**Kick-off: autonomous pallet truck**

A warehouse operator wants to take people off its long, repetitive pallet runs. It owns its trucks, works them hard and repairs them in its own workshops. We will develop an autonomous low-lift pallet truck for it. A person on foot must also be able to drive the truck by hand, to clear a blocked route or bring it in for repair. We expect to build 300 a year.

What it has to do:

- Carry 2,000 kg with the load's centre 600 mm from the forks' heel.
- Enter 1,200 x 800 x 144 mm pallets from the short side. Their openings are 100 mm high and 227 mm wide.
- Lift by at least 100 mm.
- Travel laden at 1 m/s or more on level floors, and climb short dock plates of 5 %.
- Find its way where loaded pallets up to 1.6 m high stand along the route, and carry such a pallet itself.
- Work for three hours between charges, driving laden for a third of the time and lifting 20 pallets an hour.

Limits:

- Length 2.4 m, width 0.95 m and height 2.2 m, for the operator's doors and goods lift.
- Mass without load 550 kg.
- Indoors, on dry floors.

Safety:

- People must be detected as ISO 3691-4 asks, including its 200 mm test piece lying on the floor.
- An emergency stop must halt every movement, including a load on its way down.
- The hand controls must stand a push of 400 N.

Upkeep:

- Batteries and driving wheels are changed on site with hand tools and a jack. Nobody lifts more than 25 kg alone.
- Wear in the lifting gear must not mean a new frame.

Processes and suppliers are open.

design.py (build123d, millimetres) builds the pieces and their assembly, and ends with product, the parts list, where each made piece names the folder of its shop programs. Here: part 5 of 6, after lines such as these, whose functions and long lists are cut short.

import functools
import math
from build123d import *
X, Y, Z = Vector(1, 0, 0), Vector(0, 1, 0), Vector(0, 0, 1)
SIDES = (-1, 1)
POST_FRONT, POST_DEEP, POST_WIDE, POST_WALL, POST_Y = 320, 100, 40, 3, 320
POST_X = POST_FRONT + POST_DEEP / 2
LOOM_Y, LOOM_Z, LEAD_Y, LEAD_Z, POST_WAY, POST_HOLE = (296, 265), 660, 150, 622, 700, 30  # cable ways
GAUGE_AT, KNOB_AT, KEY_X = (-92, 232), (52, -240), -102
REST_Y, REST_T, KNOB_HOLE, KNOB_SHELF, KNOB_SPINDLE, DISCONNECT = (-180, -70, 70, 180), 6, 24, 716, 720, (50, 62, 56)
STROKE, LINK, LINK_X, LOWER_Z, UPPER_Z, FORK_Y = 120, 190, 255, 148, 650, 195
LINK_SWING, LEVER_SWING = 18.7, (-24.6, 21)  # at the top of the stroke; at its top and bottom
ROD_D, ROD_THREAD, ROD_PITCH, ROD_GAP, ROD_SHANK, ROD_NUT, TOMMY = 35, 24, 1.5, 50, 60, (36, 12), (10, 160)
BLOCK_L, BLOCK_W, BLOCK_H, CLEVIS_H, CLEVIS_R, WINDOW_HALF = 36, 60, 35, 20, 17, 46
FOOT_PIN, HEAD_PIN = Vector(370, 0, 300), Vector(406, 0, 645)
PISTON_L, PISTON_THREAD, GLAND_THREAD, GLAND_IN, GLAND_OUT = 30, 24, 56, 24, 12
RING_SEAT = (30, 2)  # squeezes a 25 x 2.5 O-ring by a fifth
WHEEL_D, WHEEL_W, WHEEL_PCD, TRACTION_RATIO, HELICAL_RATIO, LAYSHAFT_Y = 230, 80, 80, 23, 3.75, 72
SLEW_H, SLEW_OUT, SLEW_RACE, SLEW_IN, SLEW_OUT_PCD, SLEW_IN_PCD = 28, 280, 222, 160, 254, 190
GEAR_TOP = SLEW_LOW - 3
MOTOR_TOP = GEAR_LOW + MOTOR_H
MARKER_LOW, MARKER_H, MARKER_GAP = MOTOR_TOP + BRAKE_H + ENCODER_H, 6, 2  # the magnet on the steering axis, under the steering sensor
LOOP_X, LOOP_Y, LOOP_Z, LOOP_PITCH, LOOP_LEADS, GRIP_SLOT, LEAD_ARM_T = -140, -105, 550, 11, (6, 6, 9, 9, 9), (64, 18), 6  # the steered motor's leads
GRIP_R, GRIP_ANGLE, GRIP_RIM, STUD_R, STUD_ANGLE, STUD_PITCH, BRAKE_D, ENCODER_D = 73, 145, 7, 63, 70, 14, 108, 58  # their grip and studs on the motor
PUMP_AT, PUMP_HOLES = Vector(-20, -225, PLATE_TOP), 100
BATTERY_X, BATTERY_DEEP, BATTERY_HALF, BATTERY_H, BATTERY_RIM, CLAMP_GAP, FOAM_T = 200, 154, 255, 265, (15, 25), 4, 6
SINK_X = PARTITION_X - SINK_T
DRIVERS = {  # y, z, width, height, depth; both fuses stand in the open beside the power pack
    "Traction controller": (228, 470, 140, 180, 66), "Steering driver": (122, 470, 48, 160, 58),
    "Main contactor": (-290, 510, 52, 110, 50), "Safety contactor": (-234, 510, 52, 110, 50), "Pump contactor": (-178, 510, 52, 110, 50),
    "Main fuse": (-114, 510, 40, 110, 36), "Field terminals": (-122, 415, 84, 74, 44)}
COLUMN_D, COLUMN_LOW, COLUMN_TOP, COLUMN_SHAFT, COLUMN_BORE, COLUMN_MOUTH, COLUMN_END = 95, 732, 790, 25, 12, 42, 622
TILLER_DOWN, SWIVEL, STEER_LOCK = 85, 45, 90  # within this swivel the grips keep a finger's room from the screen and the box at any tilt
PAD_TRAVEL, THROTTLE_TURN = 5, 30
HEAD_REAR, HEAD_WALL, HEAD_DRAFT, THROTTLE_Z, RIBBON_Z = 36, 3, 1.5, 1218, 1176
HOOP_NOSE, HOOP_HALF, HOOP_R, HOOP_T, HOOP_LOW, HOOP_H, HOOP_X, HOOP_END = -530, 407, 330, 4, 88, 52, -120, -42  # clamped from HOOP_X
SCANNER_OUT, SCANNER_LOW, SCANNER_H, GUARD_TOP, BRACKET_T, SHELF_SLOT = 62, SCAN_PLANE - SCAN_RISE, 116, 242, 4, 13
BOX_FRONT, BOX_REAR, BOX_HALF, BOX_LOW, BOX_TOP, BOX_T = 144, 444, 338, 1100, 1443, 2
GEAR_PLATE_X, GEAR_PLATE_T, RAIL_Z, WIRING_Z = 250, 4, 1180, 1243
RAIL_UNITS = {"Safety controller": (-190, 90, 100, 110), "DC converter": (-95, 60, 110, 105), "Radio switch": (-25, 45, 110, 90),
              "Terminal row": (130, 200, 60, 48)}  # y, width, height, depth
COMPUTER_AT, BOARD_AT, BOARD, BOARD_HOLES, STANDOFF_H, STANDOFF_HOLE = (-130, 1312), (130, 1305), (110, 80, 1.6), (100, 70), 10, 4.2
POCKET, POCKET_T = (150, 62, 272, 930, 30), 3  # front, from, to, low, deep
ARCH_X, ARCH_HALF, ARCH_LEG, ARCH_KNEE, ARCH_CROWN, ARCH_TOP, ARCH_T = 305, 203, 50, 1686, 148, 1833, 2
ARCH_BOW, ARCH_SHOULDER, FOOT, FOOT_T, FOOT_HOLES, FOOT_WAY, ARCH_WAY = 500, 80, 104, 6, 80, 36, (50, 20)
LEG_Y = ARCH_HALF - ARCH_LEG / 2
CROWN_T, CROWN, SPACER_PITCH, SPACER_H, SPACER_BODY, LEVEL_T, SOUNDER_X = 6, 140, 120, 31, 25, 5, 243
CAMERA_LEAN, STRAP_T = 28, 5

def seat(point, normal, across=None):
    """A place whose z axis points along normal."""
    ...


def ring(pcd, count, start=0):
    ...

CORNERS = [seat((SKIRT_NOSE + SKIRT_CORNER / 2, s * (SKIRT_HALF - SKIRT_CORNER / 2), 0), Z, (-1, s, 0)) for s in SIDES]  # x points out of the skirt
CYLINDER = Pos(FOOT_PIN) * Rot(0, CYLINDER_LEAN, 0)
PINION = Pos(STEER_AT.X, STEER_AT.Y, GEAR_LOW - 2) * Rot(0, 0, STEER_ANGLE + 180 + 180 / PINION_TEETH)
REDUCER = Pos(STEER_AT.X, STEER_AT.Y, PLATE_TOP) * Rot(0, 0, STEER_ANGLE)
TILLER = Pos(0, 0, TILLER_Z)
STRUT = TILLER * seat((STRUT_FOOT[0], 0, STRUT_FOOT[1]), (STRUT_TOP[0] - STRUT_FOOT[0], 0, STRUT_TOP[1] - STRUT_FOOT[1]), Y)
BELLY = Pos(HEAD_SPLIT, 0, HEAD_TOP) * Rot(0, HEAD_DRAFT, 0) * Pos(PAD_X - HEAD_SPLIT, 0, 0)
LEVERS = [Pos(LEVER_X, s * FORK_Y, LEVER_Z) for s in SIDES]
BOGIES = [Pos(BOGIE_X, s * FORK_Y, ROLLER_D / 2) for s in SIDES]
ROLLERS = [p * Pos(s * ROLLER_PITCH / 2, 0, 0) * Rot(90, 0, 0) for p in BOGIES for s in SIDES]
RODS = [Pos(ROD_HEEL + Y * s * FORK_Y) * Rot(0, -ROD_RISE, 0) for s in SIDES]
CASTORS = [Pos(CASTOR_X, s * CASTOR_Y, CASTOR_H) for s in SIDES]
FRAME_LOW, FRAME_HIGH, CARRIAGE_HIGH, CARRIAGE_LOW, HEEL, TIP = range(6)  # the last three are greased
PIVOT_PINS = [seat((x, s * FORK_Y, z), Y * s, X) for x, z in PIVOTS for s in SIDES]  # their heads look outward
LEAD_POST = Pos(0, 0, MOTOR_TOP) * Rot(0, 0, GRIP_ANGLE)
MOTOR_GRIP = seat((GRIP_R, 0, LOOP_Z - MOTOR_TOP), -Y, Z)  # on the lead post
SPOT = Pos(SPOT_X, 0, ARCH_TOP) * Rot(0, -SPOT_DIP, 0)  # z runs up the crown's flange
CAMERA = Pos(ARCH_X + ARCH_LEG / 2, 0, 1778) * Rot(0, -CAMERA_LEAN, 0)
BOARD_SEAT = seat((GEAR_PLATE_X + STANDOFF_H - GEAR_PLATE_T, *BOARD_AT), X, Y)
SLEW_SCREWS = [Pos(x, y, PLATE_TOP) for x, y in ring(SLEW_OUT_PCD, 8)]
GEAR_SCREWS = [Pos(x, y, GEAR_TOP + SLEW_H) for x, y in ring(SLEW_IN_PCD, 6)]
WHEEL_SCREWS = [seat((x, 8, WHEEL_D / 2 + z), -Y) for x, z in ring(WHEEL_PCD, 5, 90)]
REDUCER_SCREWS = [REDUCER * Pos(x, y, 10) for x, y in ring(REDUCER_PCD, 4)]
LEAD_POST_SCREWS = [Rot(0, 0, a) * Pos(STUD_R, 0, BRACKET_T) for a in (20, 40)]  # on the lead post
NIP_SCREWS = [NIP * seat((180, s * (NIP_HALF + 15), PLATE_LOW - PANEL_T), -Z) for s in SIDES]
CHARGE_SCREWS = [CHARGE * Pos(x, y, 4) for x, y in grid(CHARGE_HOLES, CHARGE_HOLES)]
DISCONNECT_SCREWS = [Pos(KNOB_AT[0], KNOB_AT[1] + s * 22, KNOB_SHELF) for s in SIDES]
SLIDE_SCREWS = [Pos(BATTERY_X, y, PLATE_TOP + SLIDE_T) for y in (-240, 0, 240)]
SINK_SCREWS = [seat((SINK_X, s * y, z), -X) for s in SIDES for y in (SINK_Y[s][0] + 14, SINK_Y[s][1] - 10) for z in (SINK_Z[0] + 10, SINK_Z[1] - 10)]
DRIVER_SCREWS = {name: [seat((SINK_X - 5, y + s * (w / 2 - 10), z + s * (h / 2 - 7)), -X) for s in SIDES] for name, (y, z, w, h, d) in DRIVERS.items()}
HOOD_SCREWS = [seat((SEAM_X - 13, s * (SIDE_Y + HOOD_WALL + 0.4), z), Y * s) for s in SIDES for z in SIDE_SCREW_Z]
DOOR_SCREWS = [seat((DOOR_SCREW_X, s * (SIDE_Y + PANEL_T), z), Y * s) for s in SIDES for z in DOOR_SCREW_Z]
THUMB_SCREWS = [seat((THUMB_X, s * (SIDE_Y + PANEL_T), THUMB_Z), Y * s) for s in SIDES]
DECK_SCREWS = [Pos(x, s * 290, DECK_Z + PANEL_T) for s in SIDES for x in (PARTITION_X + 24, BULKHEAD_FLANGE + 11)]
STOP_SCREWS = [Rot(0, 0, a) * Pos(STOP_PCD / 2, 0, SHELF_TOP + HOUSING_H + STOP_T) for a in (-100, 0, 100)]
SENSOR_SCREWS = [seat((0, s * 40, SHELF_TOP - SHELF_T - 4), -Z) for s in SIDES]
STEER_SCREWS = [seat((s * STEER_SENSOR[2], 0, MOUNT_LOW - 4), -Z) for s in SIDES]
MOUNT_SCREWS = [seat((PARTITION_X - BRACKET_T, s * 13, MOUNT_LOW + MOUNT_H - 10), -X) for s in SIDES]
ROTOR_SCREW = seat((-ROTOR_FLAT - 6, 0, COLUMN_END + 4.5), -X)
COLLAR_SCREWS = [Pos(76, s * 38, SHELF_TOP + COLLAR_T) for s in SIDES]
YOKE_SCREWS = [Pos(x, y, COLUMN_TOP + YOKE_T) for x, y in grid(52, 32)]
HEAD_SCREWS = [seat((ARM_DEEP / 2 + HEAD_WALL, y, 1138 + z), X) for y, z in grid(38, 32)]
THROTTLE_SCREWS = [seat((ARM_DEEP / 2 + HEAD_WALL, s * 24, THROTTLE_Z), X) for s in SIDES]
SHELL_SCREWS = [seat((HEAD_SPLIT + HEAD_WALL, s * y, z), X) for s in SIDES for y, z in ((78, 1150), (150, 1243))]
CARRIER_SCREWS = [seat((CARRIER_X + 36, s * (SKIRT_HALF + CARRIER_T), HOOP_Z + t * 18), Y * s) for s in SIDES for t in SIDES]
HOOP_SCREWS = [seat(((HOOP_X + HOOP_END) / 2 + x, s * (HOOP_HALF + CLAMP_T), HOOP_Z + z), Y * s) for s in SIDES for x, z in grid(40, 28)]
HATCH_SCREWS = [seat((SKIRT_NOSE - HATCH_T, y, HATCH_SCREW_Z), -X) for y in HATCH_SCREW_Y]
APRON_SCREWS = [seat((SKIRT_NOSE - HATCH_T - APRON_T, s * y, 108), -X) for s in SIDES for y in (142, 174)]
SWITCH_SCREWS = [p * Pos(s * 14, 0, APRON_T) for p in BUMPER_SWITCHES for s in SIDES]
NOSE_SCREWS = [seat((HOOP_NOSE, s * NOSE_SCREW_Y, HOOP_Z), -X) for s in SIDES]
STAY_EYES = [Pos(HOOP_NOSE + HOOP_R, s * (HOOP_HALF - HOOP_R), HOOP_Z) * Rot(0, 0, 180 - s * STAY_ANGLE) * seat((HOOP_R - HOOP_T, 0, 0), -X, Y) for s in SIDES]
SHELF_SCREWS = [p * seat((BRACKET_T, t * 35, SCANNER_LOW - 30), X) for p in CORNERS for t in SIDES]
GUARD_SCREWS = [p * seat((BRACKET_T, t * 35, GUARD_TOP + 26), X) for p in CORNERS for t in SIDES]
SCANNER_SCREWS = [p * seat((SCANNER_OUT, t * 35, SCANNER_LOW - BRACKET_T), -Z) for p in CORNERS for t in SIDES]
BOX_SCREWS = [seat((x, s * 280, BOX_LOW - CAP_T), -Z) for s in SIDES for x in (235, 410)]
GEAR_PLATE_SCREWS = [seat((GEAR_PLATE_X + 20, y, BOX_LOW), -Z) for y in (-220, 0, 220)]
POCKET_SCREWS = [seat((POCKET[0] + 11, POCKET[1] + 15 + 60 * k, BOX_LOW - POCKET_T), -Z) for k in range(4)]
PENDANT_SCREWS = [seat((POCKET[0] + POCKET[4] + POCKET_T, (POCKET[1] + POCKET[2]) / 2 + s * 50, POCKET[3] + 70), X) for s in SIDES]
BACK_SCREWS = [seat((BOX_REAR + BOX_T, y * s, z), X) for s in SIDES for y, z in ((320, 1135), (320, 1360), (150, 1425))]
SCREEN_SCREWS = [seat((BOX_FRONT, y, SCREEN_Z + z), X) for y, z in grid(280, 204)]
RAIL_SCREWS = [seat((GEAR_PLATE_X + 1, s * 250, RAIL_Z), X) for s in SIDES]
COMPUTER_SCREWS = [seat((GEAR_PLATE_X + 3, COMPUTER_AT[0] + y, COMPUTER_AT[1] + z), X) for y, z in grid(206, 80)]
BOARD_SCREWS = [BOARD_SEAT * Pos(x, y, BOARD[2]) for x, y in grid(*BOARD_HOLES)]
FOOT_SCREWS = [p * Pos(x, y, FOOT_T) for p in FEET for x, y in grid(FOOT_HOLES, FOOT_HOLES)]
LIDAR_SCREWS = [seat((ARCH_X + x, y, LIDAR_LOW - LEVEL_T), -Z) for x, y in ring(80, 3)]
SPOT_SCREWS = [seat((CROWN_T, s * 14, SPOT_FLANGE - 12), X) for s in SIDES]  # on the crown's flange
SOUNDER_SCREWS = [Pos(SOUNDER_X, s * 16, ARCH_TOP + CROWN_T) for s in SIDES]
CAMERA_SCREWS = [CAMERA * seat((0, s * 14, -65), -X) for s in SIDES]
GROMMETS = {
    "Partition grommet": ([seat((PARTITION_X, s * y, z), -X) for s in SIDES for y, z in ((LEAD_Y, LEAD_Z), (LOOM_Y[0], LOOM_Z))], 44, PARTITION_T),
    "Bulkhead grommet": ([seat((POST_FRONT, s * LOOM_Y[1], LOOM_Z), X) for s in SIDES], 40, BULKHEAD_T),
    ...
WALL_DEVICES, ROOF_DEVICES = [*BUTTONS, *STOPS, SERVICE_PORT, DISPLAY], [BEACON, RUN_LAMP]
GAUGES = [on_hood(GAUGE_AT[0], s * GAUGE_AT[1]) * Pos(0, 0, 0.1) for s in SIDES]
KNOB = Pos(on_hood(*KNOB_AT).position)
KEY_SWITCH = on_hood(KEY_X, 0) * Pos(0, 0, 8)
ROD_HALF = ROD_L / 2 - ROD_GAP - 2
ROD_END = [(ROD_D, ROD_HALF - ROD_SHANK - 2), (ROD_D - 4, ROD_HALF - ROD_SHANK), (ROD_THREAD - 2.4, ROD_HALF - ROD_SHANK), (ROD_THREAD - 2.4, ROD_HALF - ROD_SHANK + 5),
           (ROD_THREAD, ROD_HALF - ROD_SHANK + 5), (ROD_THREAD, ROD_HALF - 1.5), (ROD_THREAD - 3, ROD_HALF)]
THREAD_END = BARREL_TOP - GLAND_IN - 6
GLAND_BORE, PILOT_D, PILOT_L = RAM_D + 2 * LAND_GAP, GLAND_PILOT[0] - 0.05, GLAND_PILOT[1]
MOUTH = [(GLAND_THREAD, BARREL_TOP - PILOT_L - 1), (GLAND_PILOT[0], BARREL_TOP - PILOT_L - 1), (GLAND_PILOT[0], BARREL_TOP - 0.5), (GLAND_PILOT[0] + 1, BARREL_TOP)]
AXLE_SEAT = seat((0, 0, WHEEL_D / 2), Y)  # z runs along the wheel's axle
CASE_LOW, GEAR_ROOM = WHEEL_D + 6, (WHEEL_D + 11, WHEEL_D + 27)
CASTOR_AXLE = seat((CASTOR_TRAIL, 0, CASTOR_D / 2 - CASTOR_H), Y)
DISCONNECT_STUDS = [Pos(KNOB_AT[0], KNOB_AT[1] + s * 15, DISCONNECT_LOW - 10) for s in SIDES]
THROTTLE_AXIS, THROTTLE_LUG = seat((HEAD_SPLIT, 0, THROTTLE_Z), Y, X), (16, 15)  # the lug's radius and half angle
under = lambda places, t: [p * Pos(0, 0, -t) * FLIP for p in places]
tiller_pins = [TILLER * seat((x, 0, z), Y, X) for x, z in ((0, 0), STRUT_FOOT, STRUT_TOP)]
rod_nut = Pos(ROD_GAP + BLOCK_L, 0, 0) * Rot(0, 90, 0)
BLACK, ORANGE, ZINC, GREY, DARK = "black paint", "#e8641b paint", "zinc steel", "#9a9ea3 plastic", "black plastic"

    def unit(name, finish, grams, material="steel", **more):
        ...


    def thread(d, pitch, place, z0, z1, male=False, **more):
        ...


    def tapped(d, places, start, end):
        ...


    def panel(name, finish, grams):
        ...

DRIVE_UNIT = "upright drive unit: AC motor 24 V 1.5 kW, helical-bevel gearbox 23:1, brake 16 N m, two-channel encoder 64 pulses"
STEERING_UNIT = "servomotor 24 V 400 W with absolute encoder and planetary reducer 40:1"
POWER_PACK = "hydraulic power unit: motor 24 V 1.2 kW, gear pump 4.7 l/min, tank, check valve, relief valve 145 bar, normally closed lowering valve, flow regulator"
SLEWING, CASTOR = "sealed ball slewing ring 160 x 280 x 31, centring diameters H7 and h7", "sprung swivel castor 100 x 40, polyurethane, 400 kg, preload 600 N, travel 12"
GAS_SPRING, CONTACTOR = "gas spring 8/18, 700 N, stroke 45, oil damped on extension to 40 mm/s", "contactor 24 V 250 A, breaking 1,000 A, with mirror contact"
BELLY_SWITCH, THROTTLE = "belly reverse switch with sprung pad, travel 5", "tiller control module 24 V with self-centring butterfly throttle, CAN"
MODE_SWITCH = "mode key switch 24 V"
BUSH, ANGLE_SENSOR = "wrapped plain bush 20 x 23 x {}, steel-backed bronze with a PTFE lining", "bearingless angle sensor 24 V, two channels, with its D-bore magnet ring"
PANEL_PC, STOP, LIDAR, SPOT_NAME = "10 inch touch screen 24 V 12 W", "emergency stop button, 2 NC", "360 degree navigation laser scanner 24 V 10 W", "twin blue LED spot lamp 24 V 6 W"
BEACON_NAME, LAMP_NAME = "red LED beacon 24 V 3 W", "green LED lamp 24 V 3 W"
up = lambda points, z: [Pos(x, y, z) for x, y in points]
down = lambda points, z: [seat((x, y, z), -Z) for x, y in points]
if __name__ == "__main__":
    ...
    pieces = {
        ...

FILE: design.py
        "Traction stator": unit(DRIVE_UNIT, "aluminium", 14000, threads=tapped(5, [LEAD_POST * p for p in LEAD_POST_SCREWS], BRACKET_T, BRACKET_T + 12)),
        "Traction brake": unit(DRIVE_UNIT, ZINC, 2600), "Traction encoder": unit(DRIVE_UNIT, DARK, 150, "PA6", threads=tapped(10, [Pos(0, 0, MARKER_LOW)], 0, 8)),
        "Steering sensor": unit("touchless angle sensor 24 V, two channels", DARK, 50, "PA6"),
        "Steering marker": unit("screw M10 with a position magnet", "aluminium", 6, "aluminium", threads=[thread(10, 1.5, Pos(), 0, -7, True)]),
        "Drive wheel": unit("drive wheel 230 x 80, polyurethane tyre on iron, 900 kg", "#7a2d1c rubber", 7000, "cast iron"),
        "Slewing outer ring": unit(SLEWING, "steel", 4600, threads=tapped(10, up(ring(SLEW_OUT_PCD, 8), SLEW_H), 0, SLEW_H)), "Slewing inner ring": unit(SLEWING, "steel", 4100),
        "Steering reducer": unit(STEERING_UNIT, "aluminium", 1600), "Reducer output": unit(STEERING_UNIT, "steel", 750, threads=tapped(6, [seat((0, 0, 0.5), -Z)], 0, 18)),
        "Steering stator": unit(STEERING_UNIT, BLACK, 1100), "Steering rotor": unit(STEERING_UNIT, "steel", 400),
        "Castor plate": unit(CASTOR, ZINC, 700), "Castor fork": unit(CASTOR, ZINC, 1400), "Castor wheel": unit(CASTOR, "#7a2d1c rubber", 1000),
        "Load roller": unit("load roller 80 x 80, polyurethane on steel, for 6204 bearings", "#7a2d1c rubber", 1100),
        "Gas spring tube": unit(GAS_SPRING, BLACK, 130), "Gas spring rod": unit(GAS_SPRING, "chrome", 90),
        "Power pack": unit(POWER_PACK, BLACK, 10100),
        "Battery": unit("lithium iron phosphate battery 25.6 V 135 Ah in a closed case with two handles, with protection circuit, thermistors, fused charging port and CAN",
                        "dark grey paint", 42000),
        "Traction controller": unit("AC traction controller 24 V 250 A with precharge and outputs for pump contactor and valve, CAN", DARK, 1700, "PA6"),
        "Steering driver": unit("servo driver 24 V 60 A with input fuse, CAN", DARK, 600, "PA6"),
        "Main contactor": unit(CONTACTOR, DARK, 550, "PA6"), "Safety contactor": unit(CONTACTOR, DARK, 550, "PA6"), "Pump contactor": unit("contactor 24 V 150 A", DARK, 450, "PA6"),
        "Main fuse": unit("fuse 160 A in its holder", DARK, 150, "PA6"),
        "Field terminals": unit("terminal box with fuses 15 A and 3 A, key relay 24 V 30 A and two force-guided stop relays for brake and lowering valve", GREY, 400, "PA6"),
        "Gauge": panel("round charge and hour gauge 24 V 1 W", "#2a2530 plastic", 60),
        "Disconnect": unit("battery disconnect switch 250 A", DARK, 380, "PA6",
                           threads=tapped(5, DISCONNECT_SCREWS, BRACKET_T, 14) + tapped(6, [Pos(*KNOB_AT, KNOB_SPINDLE)], 0, 12)),
        "Disconnect knob": unit("mushroom knob with M6 stud", "#b3160f plastic", 35, "PA6", threads=[thread(6, 1, Pos(0, 0, KNOB_SPINDLE - KNOB.position.Z), 0, -9, True)]),
        "Charging socket": unit("charging socket 80 A with flap and pilot contact", DARK, 240, "PA6"),
        "Key switch": panel("key switch 24 V", "dark grey paint", 50), "Belly switch": panel(BELLY_SWITCH, DARK, 50), "Belly pad": unit(BELLY_SWITCH, "#a3262a plastic", 130, "PA6"),
        "Throttle": unit(THROTTLE, DARK, 180, "PA6", threads=tapped(5, THROTTLE_SCREWS, HEAD_WALL, 11)), "Butterfly": unit(THROTTLE, DARK, 40, "PA6"),
        "Keypad": unit("keypad with raised keys: lift and lower on each side, horn", DARK, 18, "PC"),
        "Angle sensor": unit(ANGLE_SENSOR, DARK, 90, "PA6"), "Sensor rotor": unit(ANGLE_SENSOR, "aluminium", 20, "aluminium", threads=[thread(3, 0.5, ROTOR_SCREW, 0, -6)]),
        "Tiller switch": unit("flush proximity switch M8 24 V, range 1.5 mm", "chrome", 12, "brass", threads=[thread(8, 1, Pos(), 0, -22, True)]),
        "Tip sensor": unit("photoelectric sensor M18 24 V with a plug at its back", "chrome", 50, "brass", threads=[thread(18, 1, Pos(), 0, -40, True)]),
        "Pallet sensor": unit("short photoelectric sensor M18 24 V", "chrome", 40, "brass", threads=[thread(18, 1, Pos(), 0, -30, True)]),
        "Lift switch": unit("proximity switch M12 24 V, range 4 mm", "chrome", 25, "brass", threads=[thread(12, 1, Pos(), 0, -35, True)]),
        "Bumper switch": unit("cord switch, 2 NC, set at 5 N, trips on pull and on slack", DARK, 120, "PA6", threads=tapped(4, up([(-14, 0), (14, 0)], 0), 0, 10)),
        "Safety scanner": unit("safety laser scanner 24 V 4 W", "#17191c plastic", 700, "PC", threads=tapped(5, down([(0, -35), (0, 35)], 0), 0, 10)),
        "Screen bezel": unit(PANEL_PC, DARK, 1500, "ABS", threads=tapped(4, SCREEN_SCREWS, BOX_T, 11)), "Screen": unit(PANEL_PC, "#e9ecd2 plastic", 150, "PC"),
        "Screen lamp": unit(PANEL_PC, "white plastic", 0.1, "PC"), "Mode key": unit(MODE_SWITCH, "chrome", 6, "brass"),
        "Start button": panel("illuminated push button 24 V, white", "white plastic", 30), "Mode button": panel(MODE_SWITCH, DARK, 30),
        "Reset button": panel("push button 24 V, red", "#b3160f plastic", 30),
        "Emergency stop": panel(STOP, "#e0b020 plastic", 45), "Stop knob": unit(STOP, "#b3160f plastic", 15, "PA6"),
        "Service port": panel("Ethernet service socket with flap", "chrome", 50), "Status display": panel("status display 24 V 2 W", DARK, 110),
        "Beacon base": panel(BEACON_NAME, "white plastic", 120), "Beacon lens": unit(BEACON_NAME, "#e02a18 plastic", 70, "PC"),
        "Run lamp base": panel(LAMP_NAME, "#10281c plastic", 110), "Run lamp lens": unit(LAMP_NAME, "#8ff0b0 plastic", 60, "PC"),
        "Aerial": unit("WLAN aerial", DARK, 25, "ABS", threads=[thread(8, 1.25, Pos(), 0, -12, True)]),
        "Rail": unit("top-hat rail EN 60715 35 x 7.5", ZINC, 170),
        "Safety controller": unit("safety controller 24 V 6 W with inputs for speed, wheel angle and tiller angle", "yellow plastic", 450, "PC"),
        "DC converter": unit("isolated DC converter 24 V to 24 V 240 W, fused", "aluminium", 900, "aluminium"),
        "Radio switch": unit("WLAN client and Ethernet switch 24 V 6 W", "blue plastic", 400, "PC"), "Terminal row": unit("row of rail terminals with fuses", GREY, 400, "PA6"),
        "Computer": unit("fanless vehicle computer 24 V 35 W", "aluminium", 1800, "aluminium"),
        "Pendant": unit("task keypad terminal 24 V 2 W", DARK, 450, "ABS", threads=tapped(4, PENDANT_SCREWS, POCKET_T, 12)),
        "Pallet camera": unit("3D pallet camera 24 V 8 W", BLACK, 400, "aluminium", threads=tapped(4, [seat((0, s * 14, -65), -X) for s in SIDES], STRAP_T, 14)),
        "Blue spot case": unit(SPOT_NAME, BLACK, 420, "aluminium", threads=tapped(6, SPOT_SCREWS, CROWN_T, 19)), "Blue spot lens": unit(SPOT_NAME, "#5a5cff plastic", 15, "PC"),
        "Sounder": unit("sounder 24 V 2 W", DARK, 120, "ABS", threads=tapped(5, SOUNDER_SCREWS, CROWN_T, 15)),
        "Lidar base": unit(LIDAR, BLACK, 550, "aluminium", threads=tapped(5, down(ring(80, 3), 0), 0, 10)),
        "Lidar window": unit(LIDAR, "#6f7f80 plastic", 80, "PC"), "Lidar head": unit(LIDAR, DARK, 200, "PC"),
    }
    pieces["Gland"]["threads"] = [thread(GLAND_THREAD, 2, Pos(), -GLAND_IN, -PILOT_L - 4, True)]
    pieces["Barrel"]["threads"] = [thread(GLAND_THREAD, 2, Pos(), MOUTH[0][1], THREAD_END)]
    pieces["Rod bar"]["threads"] = [thread(ROD_THREAD, ROD_PITCH, Pos(), s * ROD_HALF, s * ROD_END[4][1], True, left=s < 0) for s in SIDES]
    pieces["Heel block"]["threads"], pieces["Tip block"]["threads"] = ([thread(ROD_THREAD, ROD_PITCH, rod_nut, 0, -BLOCK_L, left=s < 0)] for s in SIDES)
    pieces["Ram"]["threads"] = [thread(PISTON_THREAD, 1.5, Pos(), 3, PISTON_L - 4, True)]
    pieces["Piston"]["threads"] = [thread(PISTON_THREAD, 1.5, Pos(), PISTON_L - RING_SEAT[1], 0)]

    def n(name, *numbers):
        return [f"{name}-{k}" for k in numbers or (1,)]

    def every(name, count):
        return n(name, *range(1, count + 1))

    def share(name, k, count):
        """The k-th lot of count copies."""
        return n(name, *range(count * (k - 1) + 1, count * k + 1))

    def one(*names):
        return [name + "-1" for name in names]

    def join(kind, first, second):
        """Pairs two lists; the longer is shared out evenly."""
        count = max(len(first), len(second))
        return [[first[k * len(first) // count], second[k * len(second) // count], kind] for k in range(count)]

    def hinge(name, on, moves, at, axis=Y, **more):
        return {"name": name, "type": "hinge", "on": on, "moves": moves, "at": list(at), "axis": list(axis), **more}

    def loop(first, second, at):
        return {"between": [first, second], "at": list(at), "axis": list(Y)}

    HANDS = {1: "left", 2: "right"}
    pin_at = lambda pivot, k: PIVOT_PINS[2 * pivot + k - 1].position
    clipped = lambda k, size="Pin": n(f"{size} shim", k) + n(f"{size} clip", k)
    fittings = lambda pivot, k: (2 * (pivot % 3) + k, "Pin" if pivot < CARRIAGE_LOW else "Crank")  # the number and size of a pivot's bush, shim and clip

    def pin_of(pivot, k):
        """A pivot's pin, with its nipple if it has one."""
        if pivot < CARRIAGE_LOW:
            return n("Link pin", 2 * pivot + k)
        return (n("Carriage pin", k) if pivot == CARRIAGE_LOW else n("Rod pin", 2 * (pivot - HEEL) + k)) + n("Grease nipple", fittings(pivot, k)[0])

    pinned = lambda pivot, k: pin_of(pivot, k) + clipped(*fittings(pivot, k))
    washers = lambda pivot, k: share("Thrust washer" if pivot < CARRIAGE_LOW else "Carriage washer", fittings(pivot, k)[0], 2)
    bushed = lambda k, *pivots: [c for pivot in pivots for c in n("Link bush" if pivot < CARRIAGE_LOW else "Crank bush", fittings(pivot, k)[0])]
    lever_nipples = lambda k: share("Grease nipple", 3 + k, 2)
    RAM_FOOT, RAM_HEAD, TILLER_PIVOT = 7, 8, 9  # their bushes, washers, shims and clips follow those of the links, and the bogies' follow these
    foot_washers, head_washers = (share("Thrust washer", k, 2) for k in (RAM_FOOT, RAM_HEAD))

    bodies = {
        # Clipped pins float in their cheeks; each is counted with the body of those cheeks
        "drive frame": [],
        "drive unit": one("Drive gearbox", "Traction stator", "Traction brake", "Traction encoder", "Steering marker", "Ring gear", "Slewing inner ring", "Lead post", "Motor grip")
        + every("Gear screw", 6) + every("Lead post screw", 2),
        "drive wheel": one("Crown wheel shaft", "Drive wheel") + every("Wheel screw", 5),
        "layshaft": one("Layshaft"), "traction rotor": one("Traction rotor"), "steering rotor": one("Steering rotor"),
        "steering pinion": one("Reducer output", "Pinion key", "Pinion", "Pinion washer", "Pinion screw"),
        "barrel": one("Barrel", "Gland", "Rod guide strip", "Wiper", "Hose fitting") + n("Link bush", RAM_FOOT),
        "ram": one("Ram", "Piston", "Piston O-ring", "Piston seal", "Piston guide strip") + n("Link bush", RAM_HEAD),
        "lower links": every("Lower link", 2) + one("Torsion tube") + every("Shaft plug", 2) + [c for k in HANDS for c in bushed(k, FRAME_LOW, CARRIAGE_LOW, HEEL)],
        "fork frame": every("Fork", 2) + every("Fork nose", 2) + every("Fork rib", 4) + every("Cable tube", 2) + every("Tube bush", 4) + every("Tip plate", 2)
        + one("Carriage plate", "Top bar", "Pallet sensor") + every("Carriage web", 4) + every("Ram lug", 2)
        + every("Fork bush", 4) + every("Bar plug", 2) + every("Tip sensor", 2) + every("Sensor nut", 3) + n("Ram pin", 2)
        + clipped(RAM_HEAD) + head_washers + [c for pivot in (CARRIAGE_LOW, CARRIAGE_HIGH) for k in HANDS for c in pinned(pivot, k) + washers(pivot, k)],
        "tiller column": one("Column", "Column clip", "Stop pin", "Sensor rotor", "Rotor screw", "Yoke base", "Tiller switch", "Tiller switch nut", "Tiller pin", "Strut pin")
        + every("Yoke cheek", 2) + every("Column inner ring", 2) + every("Yoke screw", 4) + clipped(TILLER_PIVOT) + clipped(1, "Strut"),
        "tiller": one("Tiller arm", "Nut plate", "Switch cam", "Arm pin", "Front shell", "Rear shell", "Throttle", "Keypad", "Head strip", "Belly switch")
        + every("Knuckle", 2) + every("Knuckle bush", 2) + every("Shroud", 2)
        + clipped(2, "Strut") + every("Head screw", 4) + every("Throttle screw", 2) + every("Shell screw", 4) + n("Panel nut", 14),
        "gas spring tube": one("Gas spring tube"), "gas spring rod": one("Gas spring rod"), "belly pad": one("Belly pad"), "butterfly": one("Butterfly"),
    }
    strut_way, ram_way, rod_way = STRUT.z_axis.direction, CYLINDER.z_axis.direction, RODS[0].x_axis.direction
    joints = [
        hinge("steering", "drive frame", "drive unit", (0, 0, GEAR_TOP), Z, range=[-STEER_LOCK, STEER_LOCK]),
        hinge("traction", "drive unit", "drive wheel", AXLE_SEAT.position),
        hinge("layshaft", "drive unit", "layshaft", (0, LAYSHAFT_Y, CASE_LOW), Z),
        hinge("traction rotor", "drive unit", "traction rotor", (0, 0, MOTOR_TOP), Z),
        hinge("steering pinion", "drive frame", "steering pinion", PINION.position, Z),
        hinge("steering rotor", "drive frame", "steering rotor", REDUCER.position, Z),
        hinge("cylinder foot", "drive frame", "barrel", FOOT_PIN),
        {"name": "lift", "type": "slide", "on": "barrel", "moves": "ram", "at": list(HEAD_PIN), "axis": list(ram_way), "range": [-STROKE / 2, STROKE / 2]},
        hinge("lower links", "drive frame", "lower links", pin_at(FRAME_LOW, 1)), hinge("carriage", "lower links", "fork frame", pin_at(CARRIAGE_LOW, 1)),
        # The tiller steers by wire: the wheel turns twice as far
        hinge("tiller swivel", "drive frame", "tiller column", (0, 0, COLUMN_LOW), Z, range=[-SWIVEL, SWIVEL], holds_by=["Friction ring-1", "Column-1"]),
        # The gas spring gives 11 to 17 N m against 6.4 N m of weight at most. Its damper brings the tiller upright in a second, with under 0.5 J at the stop
        hinge("tiller", "tiller column", "tiller", TILLER.position, -Y, range=[0, TILLER_DOWN], holds_by="hand"),
        hinge("throttle", "tiller", "butterfly", THROTTLE_AXIS.position, range=[-THROTTLE_TURN, THROTTLE_TURN], holds_by="hand"),
        {"name": "belly pad", "type": "slide", "on": "tiller", "moves": "belly pad", "at": list(BELLY.position), "axis": list(-BELLY.z_axis.direction),
         "range": [0, PAD_TRAVEL], "holds_by": "hand"},
        hinge("gas spring foot", "tiller column", "gas spring rod", STRUT.position),
        {"name": "gas spring", "type": "slide", "on": "gas spring rod", "moves": "gas spring tube", "at": list(STRUT.position + strut_way * 150), "axis": list(strut_way)},
    ]
    loops = [loop("ram", "fork frame", HEAD_PIN), loop("gas spring tube", "tiller", tiller_pins[2].position)]
    wheels = [["traction", "Drive wheel-1"]]
    for k, hand in HANDS.items():
        upper, rod, lever, bogie, castor, castor_wheel = (f"{hand} {name}" for name in ("upper link", "rod", "lever", "bogie", "castor", "castor wheel"))
        bodies |= {
            upper: n("Upper link", k) + bushed(k, FRAME_HIGH, CARRIAGE_HIGH),
            rod: [f"{name}-{k}" for name in ("Rod bar", "Heel block", "Tip block", "Heel nut", "Tip nut")] + share("Rod cheek", k, 4) + pinned(HEEL, k) + pinned(TIP, k),
            lever: n("Lever lug", k) + n("Lever pin", k) + lever_nipples(k) + bushed(k, TIP)
            + [c for name in ("Lever hub", "Lever arm", "Arm bush", "Locking pin") for c in share(name, k, 2)],
            bogie: [c for name in ("Bogie plate", "Axle") for c in share(name, k, 2)] + n("Bogie pin", k)
            + clipped(TILLER_PIVOT + k) + share("Axle pin", k, 4) + share("Roller inner ring", k, 4) + share("Roller shim", k, 4),
            castor: n("Castor fork", k), castor_wheel: n("Castor wheel", k)}
        joints += [hinge(upper, "drive frame", upper, pin_at(FRAME_HIGH, k)), hinge(rod, "lower links", rod, pin_at(HEEL, k)),
                   hinge(lever, "fork frame", lever, LEVERS[k - 1].position),
                   # A free rocker that the floor keeps level: its range is the lever's swing
                   hinge(bogie, lever, bogie, BOGIES[k - 1].position, range=list(LEVER_SWING), holds_by="load"),
                   hinge(castor, "drive frame", castor, CASTORS[k - 1].position, Z), hinge(castor_wheel, castor, castor_wheel, (CASTORS[k - 1] * CASTOR_AXLE).position)]
        loops += [loop(upper, "fork frame", pin_at(CARRIAGE_HIGH, k)), loop(rod, lever, pin_at(TIP, k))]
        wheels.append([castor_wheel, f"Castor wheel-{k}"])
        for j, end in ((2 * k - 1, "heel"), (2 * k, "tip")):
            roller = f"{hand} {end} roller"
            bodies[roller] = n("Load roller", j) + share("Roller outer ring", j, 2)
            joints.append(hinge(roller, bogie, roller, ROLLERS[j - 1].position))
            wheels.append([roller, f"Load roller-{j}"])

    # Welds are MIG fillets; those of the control box, arch, shrouds, switch cam, nut plate and cable tubes are TIG
    # The lever hubs' bevels are filled and capped with a 4 mm fillet; under the rod's clevis that weld is dressed flush
    welds = [
        (one("Drive plate"), one("Skirt", "Bulkhead", "Partition") + every("Link bracket", 4) + every("Link lug", 4) + every("Cylinder bracket", 2) + every("Stool", 2) + every("Battery guide", 2)),
        (every("Post", 2), one("Skirt")), (every("Post", 2), one("Bulkhead")), (every("Post", 2), every("Post cap", 2)),
        (every("Gusset", 2), every("Post", 2)), (every("Gusset", 2), every("Post cap", 2)),
        (one("Partition"), every("Pillar", 2) + every("Hood rest", 4) + one("Tiller shelf", "Disconnect bracket")),
        (one("Bulkhead"), every("Link lug", 4) + one("Switch plate")), (every("Stool", 2), every("Castor pad", 2)), (one("Tiller shelf"), one("Lead arm")),
        (every("Fork", 2), every("Fork rib", 4)), (every("Fork", 2), every("Carriage web", 4)),
        (every("Fork", 2), every("Cable tube", 2)), (every("Fork", 2), every("Fork nose", 2)), (every("Fork nose", 2), every("Tip plate", 2)),
        (one("Carriage plate"), every("Fork", 2) + every("Fork rib", 4) + every("Carriage web", 4) + every("Ram lug", 2) + one("Top bar")),
        (one("Top bar"), every("Carriage web", 4) + every("Ram lug", 2)),
        (one("Torsion tube"), every("Lower link", 2)), (every("Heel block", 2), n("Rod cheek", 1, 2, 5, 6)), (every("Tip block", 2), n("Rod cheek", 3, 4, 7, 8)),
        (every("Lever lug", 2), every("Lever hub", 4)), (every("Lever hub", 4), every("Lever arm", 4)),
        (one("Yoke base"), every("Yoke cheek", 2)), (one("Tiller arm"), every("Knuckle", 2) + one("Nut plate")), (n("Shroud", 1), every("Knuckle", 2)),
        (n("Shroud", 2), every("Knuckle", 2) + one("Switch cam")), (every("Carrier", 2), every("Carrier lid", 2)),
        (one("Box wall"), one("Box floor", "Box roof", "Back frame")), (one("Box roof"), every("Roof pad", 2) + one("Back frame")),
        (one("Arch outer band"), every("Arch cheek", 2) + every("Arch foot", 2) + one("Crown")), (one("Arch inner band"), every("Arch cheek", 2) + every("Arch foot", 2)),
        (n("Arch cheek", 2), one("Camera strap"))]
    presses = [
        *[(bushed(k, *pivots), n(name, k)) for k in HANDS
          for name, pivots in (("Lower link", (FRAME_LOW, CARRIAGE_LOW, HEEL)), ("Upper link", (FRAME_HIGH, CARRIAGE_HIGH)), ("Lever lug", (TIP,)))],
        (n("Link bush", RAM_FOOT, RAM_HEAD), one("Barrel", "Ram")), (every("Fork bush", 4), every("Fork rib", 4)), (every("Axle pin", 8), every("Bogie plate", 4)),
        (every("Arm bush", 4), every("Lever arm", 4)), (every("Knuckle bush", 2), every("Knuckle", 2)),
        (every("Locking pin", 4), every("Lever hub", 4)), (every("Roller inner ring", 8), every("Axle", 4)), (every("Roller outer ring", 8), every("Load roller", 4)),
        (every("Column outer ring", 2), one("Tiller housing")), (every("Column inner ring", 2), one("Column")),
        (one("Friction ring"), one("Tiller housing")), (one("Stop pin"), one("Column")),
        (every("Standoff", 4), one("Gear plate")), (every("Bar plug", 2), one("Top bar")), (every("Shaft plug", 2), one("Torsion tube")),
        (one("Pinion key"), one("Reducer output")), (every("Tube bush", 4), every("Cable tube", 2))]
    snaps = [(every("Pin clip", 11), every("Link pin", 6) + every("Ram pin", 2) + one("Tiller pin") + every("Bogie pin", 2)),
             (every("Crank clip", 6), every("Carriage pin", 2) + every("Rod pin", 4)), (one("Column clip"), one("Column")),
             (every("Strut clip", 2), one("Strut pin", "Arm pin")), (one(*RAIL_UNITS), one("Rail"))]
    glues = [(one("Keypad", "Head strip"), one("Rear shell", "Front shell")), (every("Clamp pad", 2), every("Battery clamp", 2)),
             (every("Collar tape", 8), one("Hood")), (every("Collar tape", 8), one("Collar"))]
    joins = [j for kind, pairs in (("weld", welds), ("press", presses), ("snap", snaps), ("glue", glues)) for a, b in pairs for j in join(kind, a, b)]

    def put(names, way=None, travel=None):
        return [{"put": names} | ({"from": list(way), "travel": travel} if way else {})]

    def path_in(names, *moves):
        """A way in of several straight moves, from the place outward."""
        return [{"put": names, "path": [list(move) for move in moves]}]

    def each(names, ways, travel):
        """One step a copy, each from its own side; a place stands for its z axis."""
        ways = ways if isinstance(ways, list) else [ways] * len(names)
        return [step for name, way in zip(names, ways) for step in put([name], way.z_axis.direction if isinstance(way, Location) else way, travel)]

    def screws(name, places, travel=40, first=1):
        """Screws that point the same way go in at one step."""
        lots = {}
        for k, place in enumerate(places, first):
            lots.setdefault(tuple(round(v, 6) for v in place.z_axis.direction), []).append(f"{name}-{k}")
        return [step for way, names in lots.items() for step in put(names, way, travel)]

    def group(name, *steps):
        return [{"group": name, "steps": [step for lot in steps for step in lot]}]

    def secure(pin, way, travel, k, size="Pin"):
        """A pin from one side, then its shim and clip from the other; an E-clip goes on from the edge."""
        shim, clip = clipped(k, size)
        return put(pin, way, travel) + put([shim], -way, 6) + (put([clip], -X, 15) if size == "Strut" else put([clip], -way, 6))

    def pin_in(pivot, k):
        """The thrust washers slide in beside a link that already stands between its cheeks."""
        (pin, *nipple), way = pin_of(pivot, k), OUT[k - 1]
        beside_link = put(washers(pivot, k), -Z if pivot == FRAME_LOW else -X, 50) if pivot < HEEL else []
        travel = 119 if pivot == CARRIAGE_LOW else 63 if pivot < HEEL else 60
        if not nipple:
            return beside_link + secure([pin], way, travel, *fittings(pivot, k))
        return beside_link + group(pin, put([pin]), put(nipple, way, 10)) + secure([f"@{pin}"], way, travel, *fittings(pivot, k))

    def device(names, place, number, travel=60):
        return put(names, place.z_axis.direction, travel) + put(n("Panel nut", number), -place.z_axis.direction, 50)

    lined = lambda *names: [step for name in names for step in screws(name, GROMMETS[name][0], GROMMETS[name][2] + 6)]
    OUT = [-Y, Y]
    frame_steps = [
        put(one("Drive plate")), put(every("Link bracket", 4), -Z, 30), put(every("Cylinder bracket", 2), -Z, 30),
        put(every("Stool", 2), -Z, 30), put(every("Castor pad", 2), -Z, 30), put(one("Skirt"), -Z, 300),
        put(every("Battery guide", 2), Z, 20), group("bulkhead", put(one("Bulkhead")), put(every("Link lug", 4), -X, 50), put(one("Switch plate"), X, 30)), put(["@bulkhead"], Z, 30),
        put(every("Post", 2), X, 60), put(every("Post cap", 2), Z, 30), put(every("Gusset", 2), -X, 130),
        put(one("Partition"), Z, 420), each(every("Pillar", 2), OUT, 30), put(one("Tiller shelf"), -X, 300), put(one("Lead arm"), -Y, 30),
        put(every("Hood rest", 4), -X, 30), put(one("Disconnect bracket"), -X, 30), put(one("Lead grip"), -Y, 15),
        put(one("Battery slide"), -Y, 620), screws("Slide screw", SLIDE_SCREWS),
        lined("Plate grommet", "Partition grommet", "Bulkhead grommet", "Post grommet", "Skirt grommet"),
        # A tube backs the upper bearing's inner ring while the column is pressed in; the lower bearing is pressed on by both its rings
        group("column bearings", put(one("Tiller housing")), put(n("Column inner ring", 2) + n("Column outer ring", 2), Z, 20), put(one("Swivel stop"), Z, 20), screws("Stop screw", STOP_SCREWS),
              group("column", put(one("Column")), put(one("Stop pin"), -Z, 30)), put(["@column"], Z, 130), put(one("Friction ring"), -Z, 75),
              put(n("Column inner ring", 1) + n("Column outer ring", 1), -Z, 45), put(one("Column clip"), -Z, 30)),
        put(["@column bearings"], Z, 120), *[path_in(n("Housing screw", *pair), Z * 25, way * 25, Z * 140) for pair, way in zip(((3, 4), (1, 2)), OUT)],
        put(one("Angle sensor", "Sensor rotor"), -Z, 50), screws("Sensor screw", SENSOR_SCREWS),
        put(one("Rotor screw"), -X, 60), put(one("Collar insert"), Z, 160), screws("Collar screw", COLLAR_SCREWS, 110)]
    drive_steps = [
        group("drive unit", put(one("Drive gearbox", "Crown wheel shaft", "Layshaft", "Traction rotor", "Traction stator", "Traction brake", "Traction encoder")),
              put(one("Drive wheel"), -Y, 170),
              screws("Wheel screw", WHEEL_SCREWS, 70), put(one("Ring gear"), Z, 300),
              put(one("Slewing inner ring", "Slewing outer ring"), Z, 300), screws("Gear screw", GEAR_SCREWS, 80), put(one("Steering marker"), Z, 20),
              group("lead post", put(one("Lead post")), put(one("Motor grip"), (LEAD_POST * MOTOR_GRIP).z_axis.direction, 15)),
              put(["@lead post"], Z, 70), put(every("Lead post screw", 2), Z, 90)),
        put(["@drive unit"], -Z, 540), screws("Slewing screw", SLEW_SCREWS, 450),
        group("steering sensor", put(one("Sensor bracket")), put(one("Steering sensor"), -Z, 20), screws("Sensor screw", STEER_SCREWS, first=3)),
        put(["@steering sensor"], -X, 300), screws("Mount screw", MOUNT_SCREWS, 20),
        put(one("Controller plate", "Contactor plate"), -X, 280), screws("Plate screw", SINK_SCREWS), put(one(*DRIVERS), -X, 280),
        screws("Driver screw", [p for places in DRIVER_SCREWS.values() for p in places]),
        group("steering drive", put(one("Steering reducer", "Reducer output", "Steering rotor", "Steering stator")), put(one("Pinion key"), PINION.x_axis.direction, 15)),
        put(["@steering drive"], Z, 100), screws("Reducer screw", REDUCER_SCREWS, 420), put(one("Pinion"), -Z, 40),
        put(one("Pinion washer"), -Z, 20), put(one("Pinion screw"), -Z, 30),
        put(one("Pinion guard"), -Z, 80), screws("Guard screw", NIP_SCREWS, 80), put(one("Power pack"), -Y, 220),
        path_in(n("Pump screw", 1, 3), Z * 40, Y * -100), put(n("Pump screw", 2, 4), Z, 450),
        path_in(one("Disconnect"), Z * -9, Y * -50, X * -10, Y * -100), screws("Disconnect screw", DISCONNECT_SCREWS),
        put(one("Charging socket"), Y, 60), screws("Socket screw", CHARGE_SCREWS),
        *[put(n("Castor plate", k) + n("Castor fork", k) + n("Castor wheel", k), -Z, 130) for k in HANDS],
        *[path_in(n("Castor screw", *range(k, 9, 2)), Z * -30, OUT[k - 1] * 25, Z * -140) for k in HANDS],
        put(every("Lift switch", 2), -Y, 50), put(every("Switch nut", 2), -Y, 45)]

    def fork_gear(k):
        """Rollers, lever and rod of one fork."""
        rollers = [group(f"roller {j}", put(n("Load roller", j)), put(n("Roller inner ring", 2 * j - 1) + n("Roller outer ring", 2 * j - 1), Y, 20), put(n("Axle", j), -Y, 100),
                         put(n("Roller inner ring", 2 * j) + n("Roller outer ring", 2 * j), -Y, 35), each(share("Roller shim", j, 2), OUT[::-1], 15)) for j in (2 * k - 1, 2 * k)]
        return group(
            f"fork gear {k}", put(n("Lever lug", k)), each(share("Lever hub", k, 2), OUT, 20), each(share("Lever arm", k, 2), OUT, 20),
            put(bushed(k, TIP), Y, 80), each(share("Arm bush", k, 2), OUT, 20),
            group(f"bogie {k}", put(n("Bogie plate", 2 * k - 1)), *rollers, put([f"@roller {2 * k - 1}"], Y, 30),
                  put([f"@roller {2 * k}"], Y, 30), put(n("Bogie plate", 2 * k), Y, 20), put(share("Axle pin", k, 4), Z, 65)),
            put([f"@bogie {k}"], -Z, 110), secure(n("Bogie pin", k), OUT[k - 1], 150, TILLER_PIVOT + k),
            *[group(f"{end} clevis {k}", put(n(f"{end} block", k)), each(share("Rod cheek", j, 2), ways, 20)) for end, j, ways in (("Heel", 2 * k - 1, OUT), ("Tip", 2 * k, OUT[::-1]))],
            group(f"rod {k}", put(n("Rod bar", k)), *[put(n(f"{end} nut", k), rod_way * s, 55) + put([f"@{end} clevis {k}"], rod_way * s, 45) for s, end in zip(SIDES, ("Heel", "Tip"))]),
            put([f"@rod {k}"], Z, 50), pin_in(TIP, k))

    fork_steps = [
        group("fork frame",
              *[group(f"fork {k}", put(n("Fork", k)), put(n("Fork nose", k), X, 30), put(n("Cable tube", k), -Z, 70), put(n("Tip plate", k), -Z, 60)) for k in HANDS],
              put(one("Carriage plate")), put(every("Carriage web", 4), -X, 30), put(every("Ram lug", 2), -X, 30), put(one("Top bar"), Z, 50),
              put(["@fork 1"], X, 90), put(["@fork 2"], X, 90), put(every("Fork rib", 4), -Z, 500),
              each(every("Fork bush", 4), OUT * 2, 20), path_in(n("Tube bush", 1, 3), X * -10, Y * -4, Z * -70), path_in(n("Tube bush", 2, 4), X * 10, Z * -70),
              each(every("Bar plug", 2), OUT, 20), put(every("Tip sensor", 2), X, 110), put(one("Pallet sensor"), X, 50),
              put(n("Sensor nut", 1, 2), X, 35), put(n("Sensor nut", 3), -X, 40),
              group("linkage", put(one("Torsion tube")), each(every("Lower link", 2), OUT, 40), each(every("Shaft plug", 2), OUT, 20),
                    *[put(bushed(k, FRAME_LOW, CARRIAGE_LOW, HEEL), OUT[k - 1], 30) for k in HANDS],
                    *[fork_gear(k) + put([f"@fork gear {k}"], X, 60) + pin_in(HEEL, k) for k in HANDS]), put(["@linkage"], -Z, 130),
              *[put(n("Lever pin", k), OUT[k - 1], 180) + put(share("Locking pin", k, 2), -Z, 40) + each(lever_nipples(k), OUT[::-1], 15) + pin_in(CARRIAGE_LOW, k)
                + group(f"upper link {k}", put(n("Upper link", k)), put(bushed(k, FRAME_HIGH, CARRIAGE_HIGH), Y, 30))
                + put([f"@upper link {k}"], -X, 70) + pin_in(CARRIAGE_HIGH, k) for k in HANDS],
              group("cylinder", put(one("Barrel")), put(n("Link bush", RAM_FOOT), Y, 50),
                    group("ram", put(one("Ram")), put(n("Link bush", RAM_HEAD), Y, 50), put(one("Piston O-ring"), -ram_way, 35), put(one("Piston"), -ram_way, 35),
                          put(one("Piston seal"), -ram_way, 15), put(one("Piston guide strip"), ram_way, 280)),
                    put(["@ram"], ram_way, 130), group("gland", put(one("Gland")), put(one("Rod guide strip"), -ram_way, 25), put(one("Wiper"), ram_way, 15)),
                    put(["@gland"], ram_way, 170), put(one("Hose fitting"), -Y, 20)),
              put(["@cylinder"], -X, 90), put(head_washers, -X, 50), secure(n("Ram pin", 2), -Y, 82, RAM_HEAD)),
        put(["@fork frame"], X, 220), *[pin_in(pivot, k) for pivot in (FRAME_LOW, FRAME_HIGH) for k in HANDS],
        path_in(foot_washers, Z * -90, X * 20, Z * -190), secure(n("Ram pin", 1), -Y, 82, RAM_FOOT),
        lined("Skirt plug", "Post plug", "Vent plug"),
        put(one("Battery"), -Y, 640), *[group(f"clamp {k}", put(n("Battery clamp", k)), put(n("Clamp pad", k), -Z, 35)) + put([f"@clamp {k}"], Z, 40) for k in HANDS],
        each(every("Clamp screw", 4), Z, 25)]
    bumper_steps = [
        each(every("Scanner guard", 2), [p.x_axis.direction for p in CORNERS], 40), screws("Bracket screw", GUARD_SCREWS, 20, 5),
        each(every("Scanner shelf", 2), [p.x_axis.direction for p in CORNERS], 40), screws("Bracket screw", SHELF_SCREWS, 20),
        each(every("Safety scanner", 2), [p.x_axis.direction for p in CORNERS], 130), screws("Scanner screw", SCANNER_SCREWS),
        group("apron", put(one("Apron")), put(every("Bumper switch", 3), -Z, 40), screws("Switch screw", SWITCH_SCREWS)),
        put(one("Wheel hatch"), -X, 30), screws("Hatch screw", HATCH_SCREWS), put(["@apron"], -X, 80), screws("Apron screw", APRON_SCREWS), lined("Apron grommet"),
        *[group(f"carrier {k}", put(n("Carrier", k)), put(n("Carrier lid", k), Z, 20)) + put([f"@carrier {k}"], OUT[k - 1], 60) for k in HANDS],
        screws("Carrier screw", CARRIER_SCREWS),
        group("hoop", put(one("Hoop")), *[group(f"eye {k}", put(n("Stay eye", k)), put(n("Stay nut", k + 2), -p.z_axis.direction, 20))
                                          + put([f"@eye {k}"], p.z_axis.direction, 20) for k, p in enumerate(STAY_EYES, 1)],
              screws("Stay nut", under(STAY_EYES, HOOP_T)), put(one("Nose plate"), X, 20), screws("Nose screw", NOSE_SCREWS)),
        put(["@hoop"], -X, 350), each(every("Hoop clamp", 2), OUT, 20), screws("Hoop screw", HOOP_SCREWS)]
    cover_steps = [
        each(every("Door", 2), OUT, 30), screws("Panel screw", DOOR_SCREWS), screws("Thumb screw", THUMB_SCREWS),
        put(one("Deck"), Z, 40), screws("Panel screw", DECK_SCREWS, first=len(DOOR_SCREWS) + 1),
        group("hood", put(one("Hood")), *[device([name], place, k) for k, (name, place) in enumerate(zip(every("Gauge", 2), GAUGES), 11)], put(every("Collar tape", 8), Z, 10),
              group("collar", put(one("Collar")), device(one("Key switch"), KEY_SWITCH, 13)), put(["@collar"], Z, 60)),
        put(["@hood"], -X, 320), screws("Hood washer", HOOD_SCREWS), screws("Hood screw", HOOD_SCREWS), put(one("Disconnect knob"), Z, 30),
        put(one("Back cover"), X, 20), screws("Back screw", BACK_SCREWS)]
    tiller_steps = [
        group("yoke", put(one("Yoke base")), put(every("Yoke cheek", 2), Z, 20), put(one("Tiller switch"), -Z, 30), put(one("Tiller switch nut"), Z, 20)),
        put(["@yoke"], Z, 30), screws("Yoke screw", YOKE_SCREWS, 110),
        group("tiller", put(one("Tiller arm")), put(one("Nut plate"), Z, 70), put(every("Knuckle", 2), -Z, 60),
              each(every("Shroud", 2), [X, -X], 50), put(one("Switch cam"), -X, 30), each(every("Knuckle bush", 2), OUT, 15),
              [put(one("Gas spring tube", "Gas spring rod"), -Z, 290)[0] | {"turn": {"at": list(tiller_pins[2].position), "axis": list(-Y), "angle": 4}}],
              secure(one("Arm pin"), Y, 80, 2, "Strut"),
              group("head", put(one("Rear shell")), device(one("Belly switch", "Belly pad"), BELLY, 14), put(one("Throttle", "Butterfly"), -X, 80),
                    screws("Throttle screw", THROTTLE_SCREWS), put(one("Front shell"), -X, 30),
                    screws("Shell screw", SHELL_SCREWS), put(one("Keypad"), X, 10), put(one("Head strip"), -X, 10)),
              put(["@head"], Z, 80), screws("Head screw", HEAD_SCREWS)),
        put(["@tiller"], Z, 100), secure(one("Tiller pin"), Y, 95, TILLER_PIVOT), secure(one("Strut pin"), Y, 95, 1, "Strut")]
    wall_devices = [one("Start button"), one("Mode button", "Mode key"), one("Reset button"), *[n("Emergency stop", k) + n("Stop knob", k) for k in (1, 2, 3)],
                    one("Service port"), one("Status display"),
                    one("Beacon base", "Beacon lens"), one("Run lamp base", "Run lamp lens")]
    box_steps = [
        group("control box", put(one("Box wall")), put(one("Box floor"), -Z, 20), group("roof", put(one("Box roof")), put(every("Roof pad", 2), -Z, 20)),
              put(["@roof"], Z, 70), put(one("Back frame"), X, 20), put(one("Pendant grommet"), -Z, 15),
              put(one("Screen bezel", "Screen", "Screen lamp"), -X, 60), screws("Screen screw", SCREEN_SCREWS),
              *[device(names, place, k) for k, (names, place) in enumerate(zip(wall_devices, WALL_DEVICES + ROOF_DEVICES), 1)],
              put(every("Aerial", 2), Z, 20), path_in(every("Aerial nut", 2), Z * -60, X * 200),
              group("gear plate", put(one("Gear plate")), put(every("Standoff", 4), -X, 15), lined("Gear plate grommet"),
                    put(one("Rail"), X, 20), screws("Rail screw", RAIL_SCREWS), put(one(*RAIL_UNITS), X, 20),
                    put(one("Computer"), X, 20), screws("Computer screw", COMPUTER_SCREWS), put(one("Lamp board"), X, 20), screws("Board screw", BOARD_SCREWS)),
              put(["@gear plate"], X, 220), screws("Gear plate screw", GEAR_PLATE_SCREWS),
              put(one("Pendant pocket"), -Z, 20), screws("Pocket screw", POCKET_SCREWS), put(one("Pendant"), -X, 50), screws("Pendant screw", PENDANT_SCREWS)),
        put(["@control box"], Z, 440), screws("Box screw", BOX_SCREWS), *[path_in(n("Floor grommet", k), Z * 22, OUT[k - 1] * -60, X * 120) for k in HANDS],
        group("mast", put(n("Arch cheek", 1)), put(one("Arch outer band", "Arch inner band"), X, 20),
              put(n("Arch cheek", 2), X, 20), put(every("Arch foot", 2), -Z, 20), put(one("Crown"), Z, 60),
              put(one("Camera strap"), X, 70), lined("Arch grommet"), put(one("Pallet camera"), CAMERA.x_axis.direction, 30), screws("Camera screw", CAMERA_SCREWS, 15),
              put(one("Blue spot case") + every("Blue spot lens", 2), -SPOT.x_axis.direction, 30), screws("Spot screw", [SPOT * p for p in SPOT_SCREWS], 20),
              put(one("Sounder"), -Z, 70), screws("Sounder screw", SOUNDER_SCREWS),
              *[group(f"spacer {k}", put(n("Levelling spacer", k)), put(n("Spacer nut", k), -Z, 15)) + put([f"@spacer {k}"], Z, 20) for k in range(1, 5)],
              group("lidar", put(one("Level plate")), put(one("Lidar base", "Lidar window", "Lidar head"), Z, 20), screws("Lidar screw", LIDAR_SCREWS)),
              put(["@lidar"], Z, 30), put(every("Level screw", 4), Z, 20)),
        put(["@mast"], Z, 150), screws("Foot screw", FOOT_SCREWS, 25), path_in(one("Foot grommet"), Z * -60, X * 200)]
    # Each weldment is finished, bored in line and coated before anything is fitted to it
    order = [step for lots in (frame_steps, drive_steps, fork_steps, bumper_steps, tiller_steps, box_steps, cover_steps) for lot in lots for step in lot]

    def cable(d, finish, *stations):
        """Straight runs with rounded corners; a name among the points is the body that carries those after it."""
        body, path = "drive frame", []
        for station in stations:
            if isinstance(station, str):
                body = station
            else:
                path.append((body, Vector(station)))
        legs = [b[1] - a[1] for a, b in zip(path, path[1:])]
        through = [(*path[0], legs[0])]
        room = [leg.length * (0.95 if k in (0, len(legs) - 1) else 0.48) for k, leg in enumerate(legs)]
        for k, ((body, corner), a, b) in enumerate(zip(path[1:], legs, legs[1:])):
            back = min(max(4 * d * math.tan(math.radians(a.get_angle(b)) / 2), 2 * d), *room[k:k + 2])
            through += [(body, corner - a.normalized() * back, a), (body, corner + b.normalized() * back, b)]
        through.append((*path[-1], legs[-1]))
        return {"d": d, "finish": finish, "through": [[body, list(point), list(way.normalized())] for body, point, way in through]}

    def stud(name, k, rise=60):
        """A power terminal, and the point above it."""
        y, z, w, h, d = DRIVERS[name]
        count = 5 if w > 100 else 2
        at = Vector(SINK_X - d + 4, y + (k - (count - 1) / 2) * w / (count + 0.4), z + h / 2 - 25)
        return [at, at + Z * rise]

    def plug(name, side=0, out=20):
        """A driver's signal plug, and the point in front of it."""
        y, z, w, h, d = DRIVERS[name]
        at = Vector(SINK_X - d, y + side, z - h / 2 + 30)
        return [at, at - X * out]

    def rail_plug(name, up, side=0):
        """The point behind a rail unit's upper (1) or lower (-1) plug, and the plug."""
        y, w, h, d = RAIL_UNITS[name]
        at = Vector(GEAR_PLATE_X + d + 8, y + side, RAIL_Z + up * (h / 2 - 12))
        return [Vector(410, at.Y, at.Z), at]

    def lane(k):
        return (X * 7).rotate(Axis.Z, 60 * k) if k else Vector()

    def up_post(s, k):
        """From behind the bulkhead, up a post and onto the box's floor."""
        step = lane(k)
        return [Vector(POST_X + step.X, s * 278, POST_WAY - 7 + step.Y), Vector(POST_X + step.X, s * (POST_Y - 3) + step.Y, POST_WAY + step.Y),
                Vector(POST_X, s * (POST_Y - 3), BOX_LOW + 45) + step, Vector(410, s * 265, BOX_LOW + 45 + step.Y)]

    def over_battery(s, k, start=72):
        step = Vector(0, lane(k).X, lane(k).Y)
        return [Vector(x, s * y, LOOM_Z) + step for x, y in ((start, LOOM_Y[0]), (150, LOOM_Y[0]), (POST_FRONT - 50, LOOM_Y[1]), (POST_FRONT + 25, LOOM_Y[1]))] + up_post(s, k)

    def field(side, x, z, out):
        """The point in front of an entry in the outer (-1) or inner (1) side of the field terminals, and that entry."""
        y, _, w, _, _ = DRIVERS["Field terminals"]
        return [Vector(x, y + side * (w / 2 + out), z), Vector(x, y + side * w / 2, z)]

    def down_to_field(x, row, top):
        """Down beside the traction motor to a row of entries."""
        ahead, entry = field(1, x, 430 - 8 * row, 14 + 7 * row)
        return [Vector(x, ahead.Y, top), ahead, entry]

    def link(first, second):
        """Between the facing studs of two neighbours."""
        return stud(first, 1)[0] + Vector(0, 5, -5), stud(second, 0)[0] - Vector(0, 5, 5)

    def on_motor(r, angle, z):
        return Vector(r, 0, z).rotate(Axis.Z, angle)

    def motor_loop(k):
        """From the frame's grip round an open bend into the motor's grip: 360 long, where full lock needs 320 at most. The bend rolls along as the unit steers."""
        z, lead_in = LOOP_Z + k * LOOP_PITCH, GRIP_R * math.tan(math.radians(180 - GRIP_ANGLE) / 2)
        return [(LOOP_X, LOOP_Y, z), (-GRIP_R, LOOP_Y, z), "drive unit", *[(LEAD_POST * Pos(GRIP_R, y, z - MOTOR_TOP)).position for y in (lead_in, -18)]]

    def lead(place, back, more=25):
        """The rear of a panel device, and the point behind it."""
        return [(place * Pos(0, 0, -z)).position for z in (back, back + more)]

    def through_plate(y, k, end=410):
        return [Vector(x, y, WIRING_Z) + Vector(0, lane(k).X, lane(k).Y) for x in (GEAR_PLATE_X - 22, end)]

    def up_arch(k):
        step = lane(k) * 0.7
        top = ARCH_TOP - ARCH_LEG / 2 + step.Y
        return [Vector(ARCH_X, LEG_Y, 1400) + step, Vector(ARCH_X, LEG_Y, ARCH_KNEE - 4) + step, (ARCH_X + step.X, 131, top), (ARCH_X + step.X, ARCH_WAY[0], top)]

    RED, WIRE = "red rubber", "black rubber"
    pack, pump_studs = Vector(BATTERY_X - 60, -LEAD_Y, LEAD_Z), [PUMP_AT + Vector(0, s * 25, 314) for s in SIDES]
    knob = [[p.position - Z * 34, p.position] for p in DISCONNECT_STUDS]
    coil = lambda name, side: plug(name, side)[0] + Vector(5, 0, -8)
    safety, terminals = (lambda up, side: rail_plug("Safety controller", up, side)), (lambda up, side: rail_plug("Terminal row", up, side))
    computer = lambda side: [Vector(290, COMPUTER_AT[0] + 130, COMPUTER_AT[1] + side), Vector(290, COMPUTER_AT[0] + 95, COMPUTER_AT[1] + side)]
    board = lambda y, z: [(BOARD_SEAT * Pos(y, z, out)).position for out in (75, BOARD[2])]
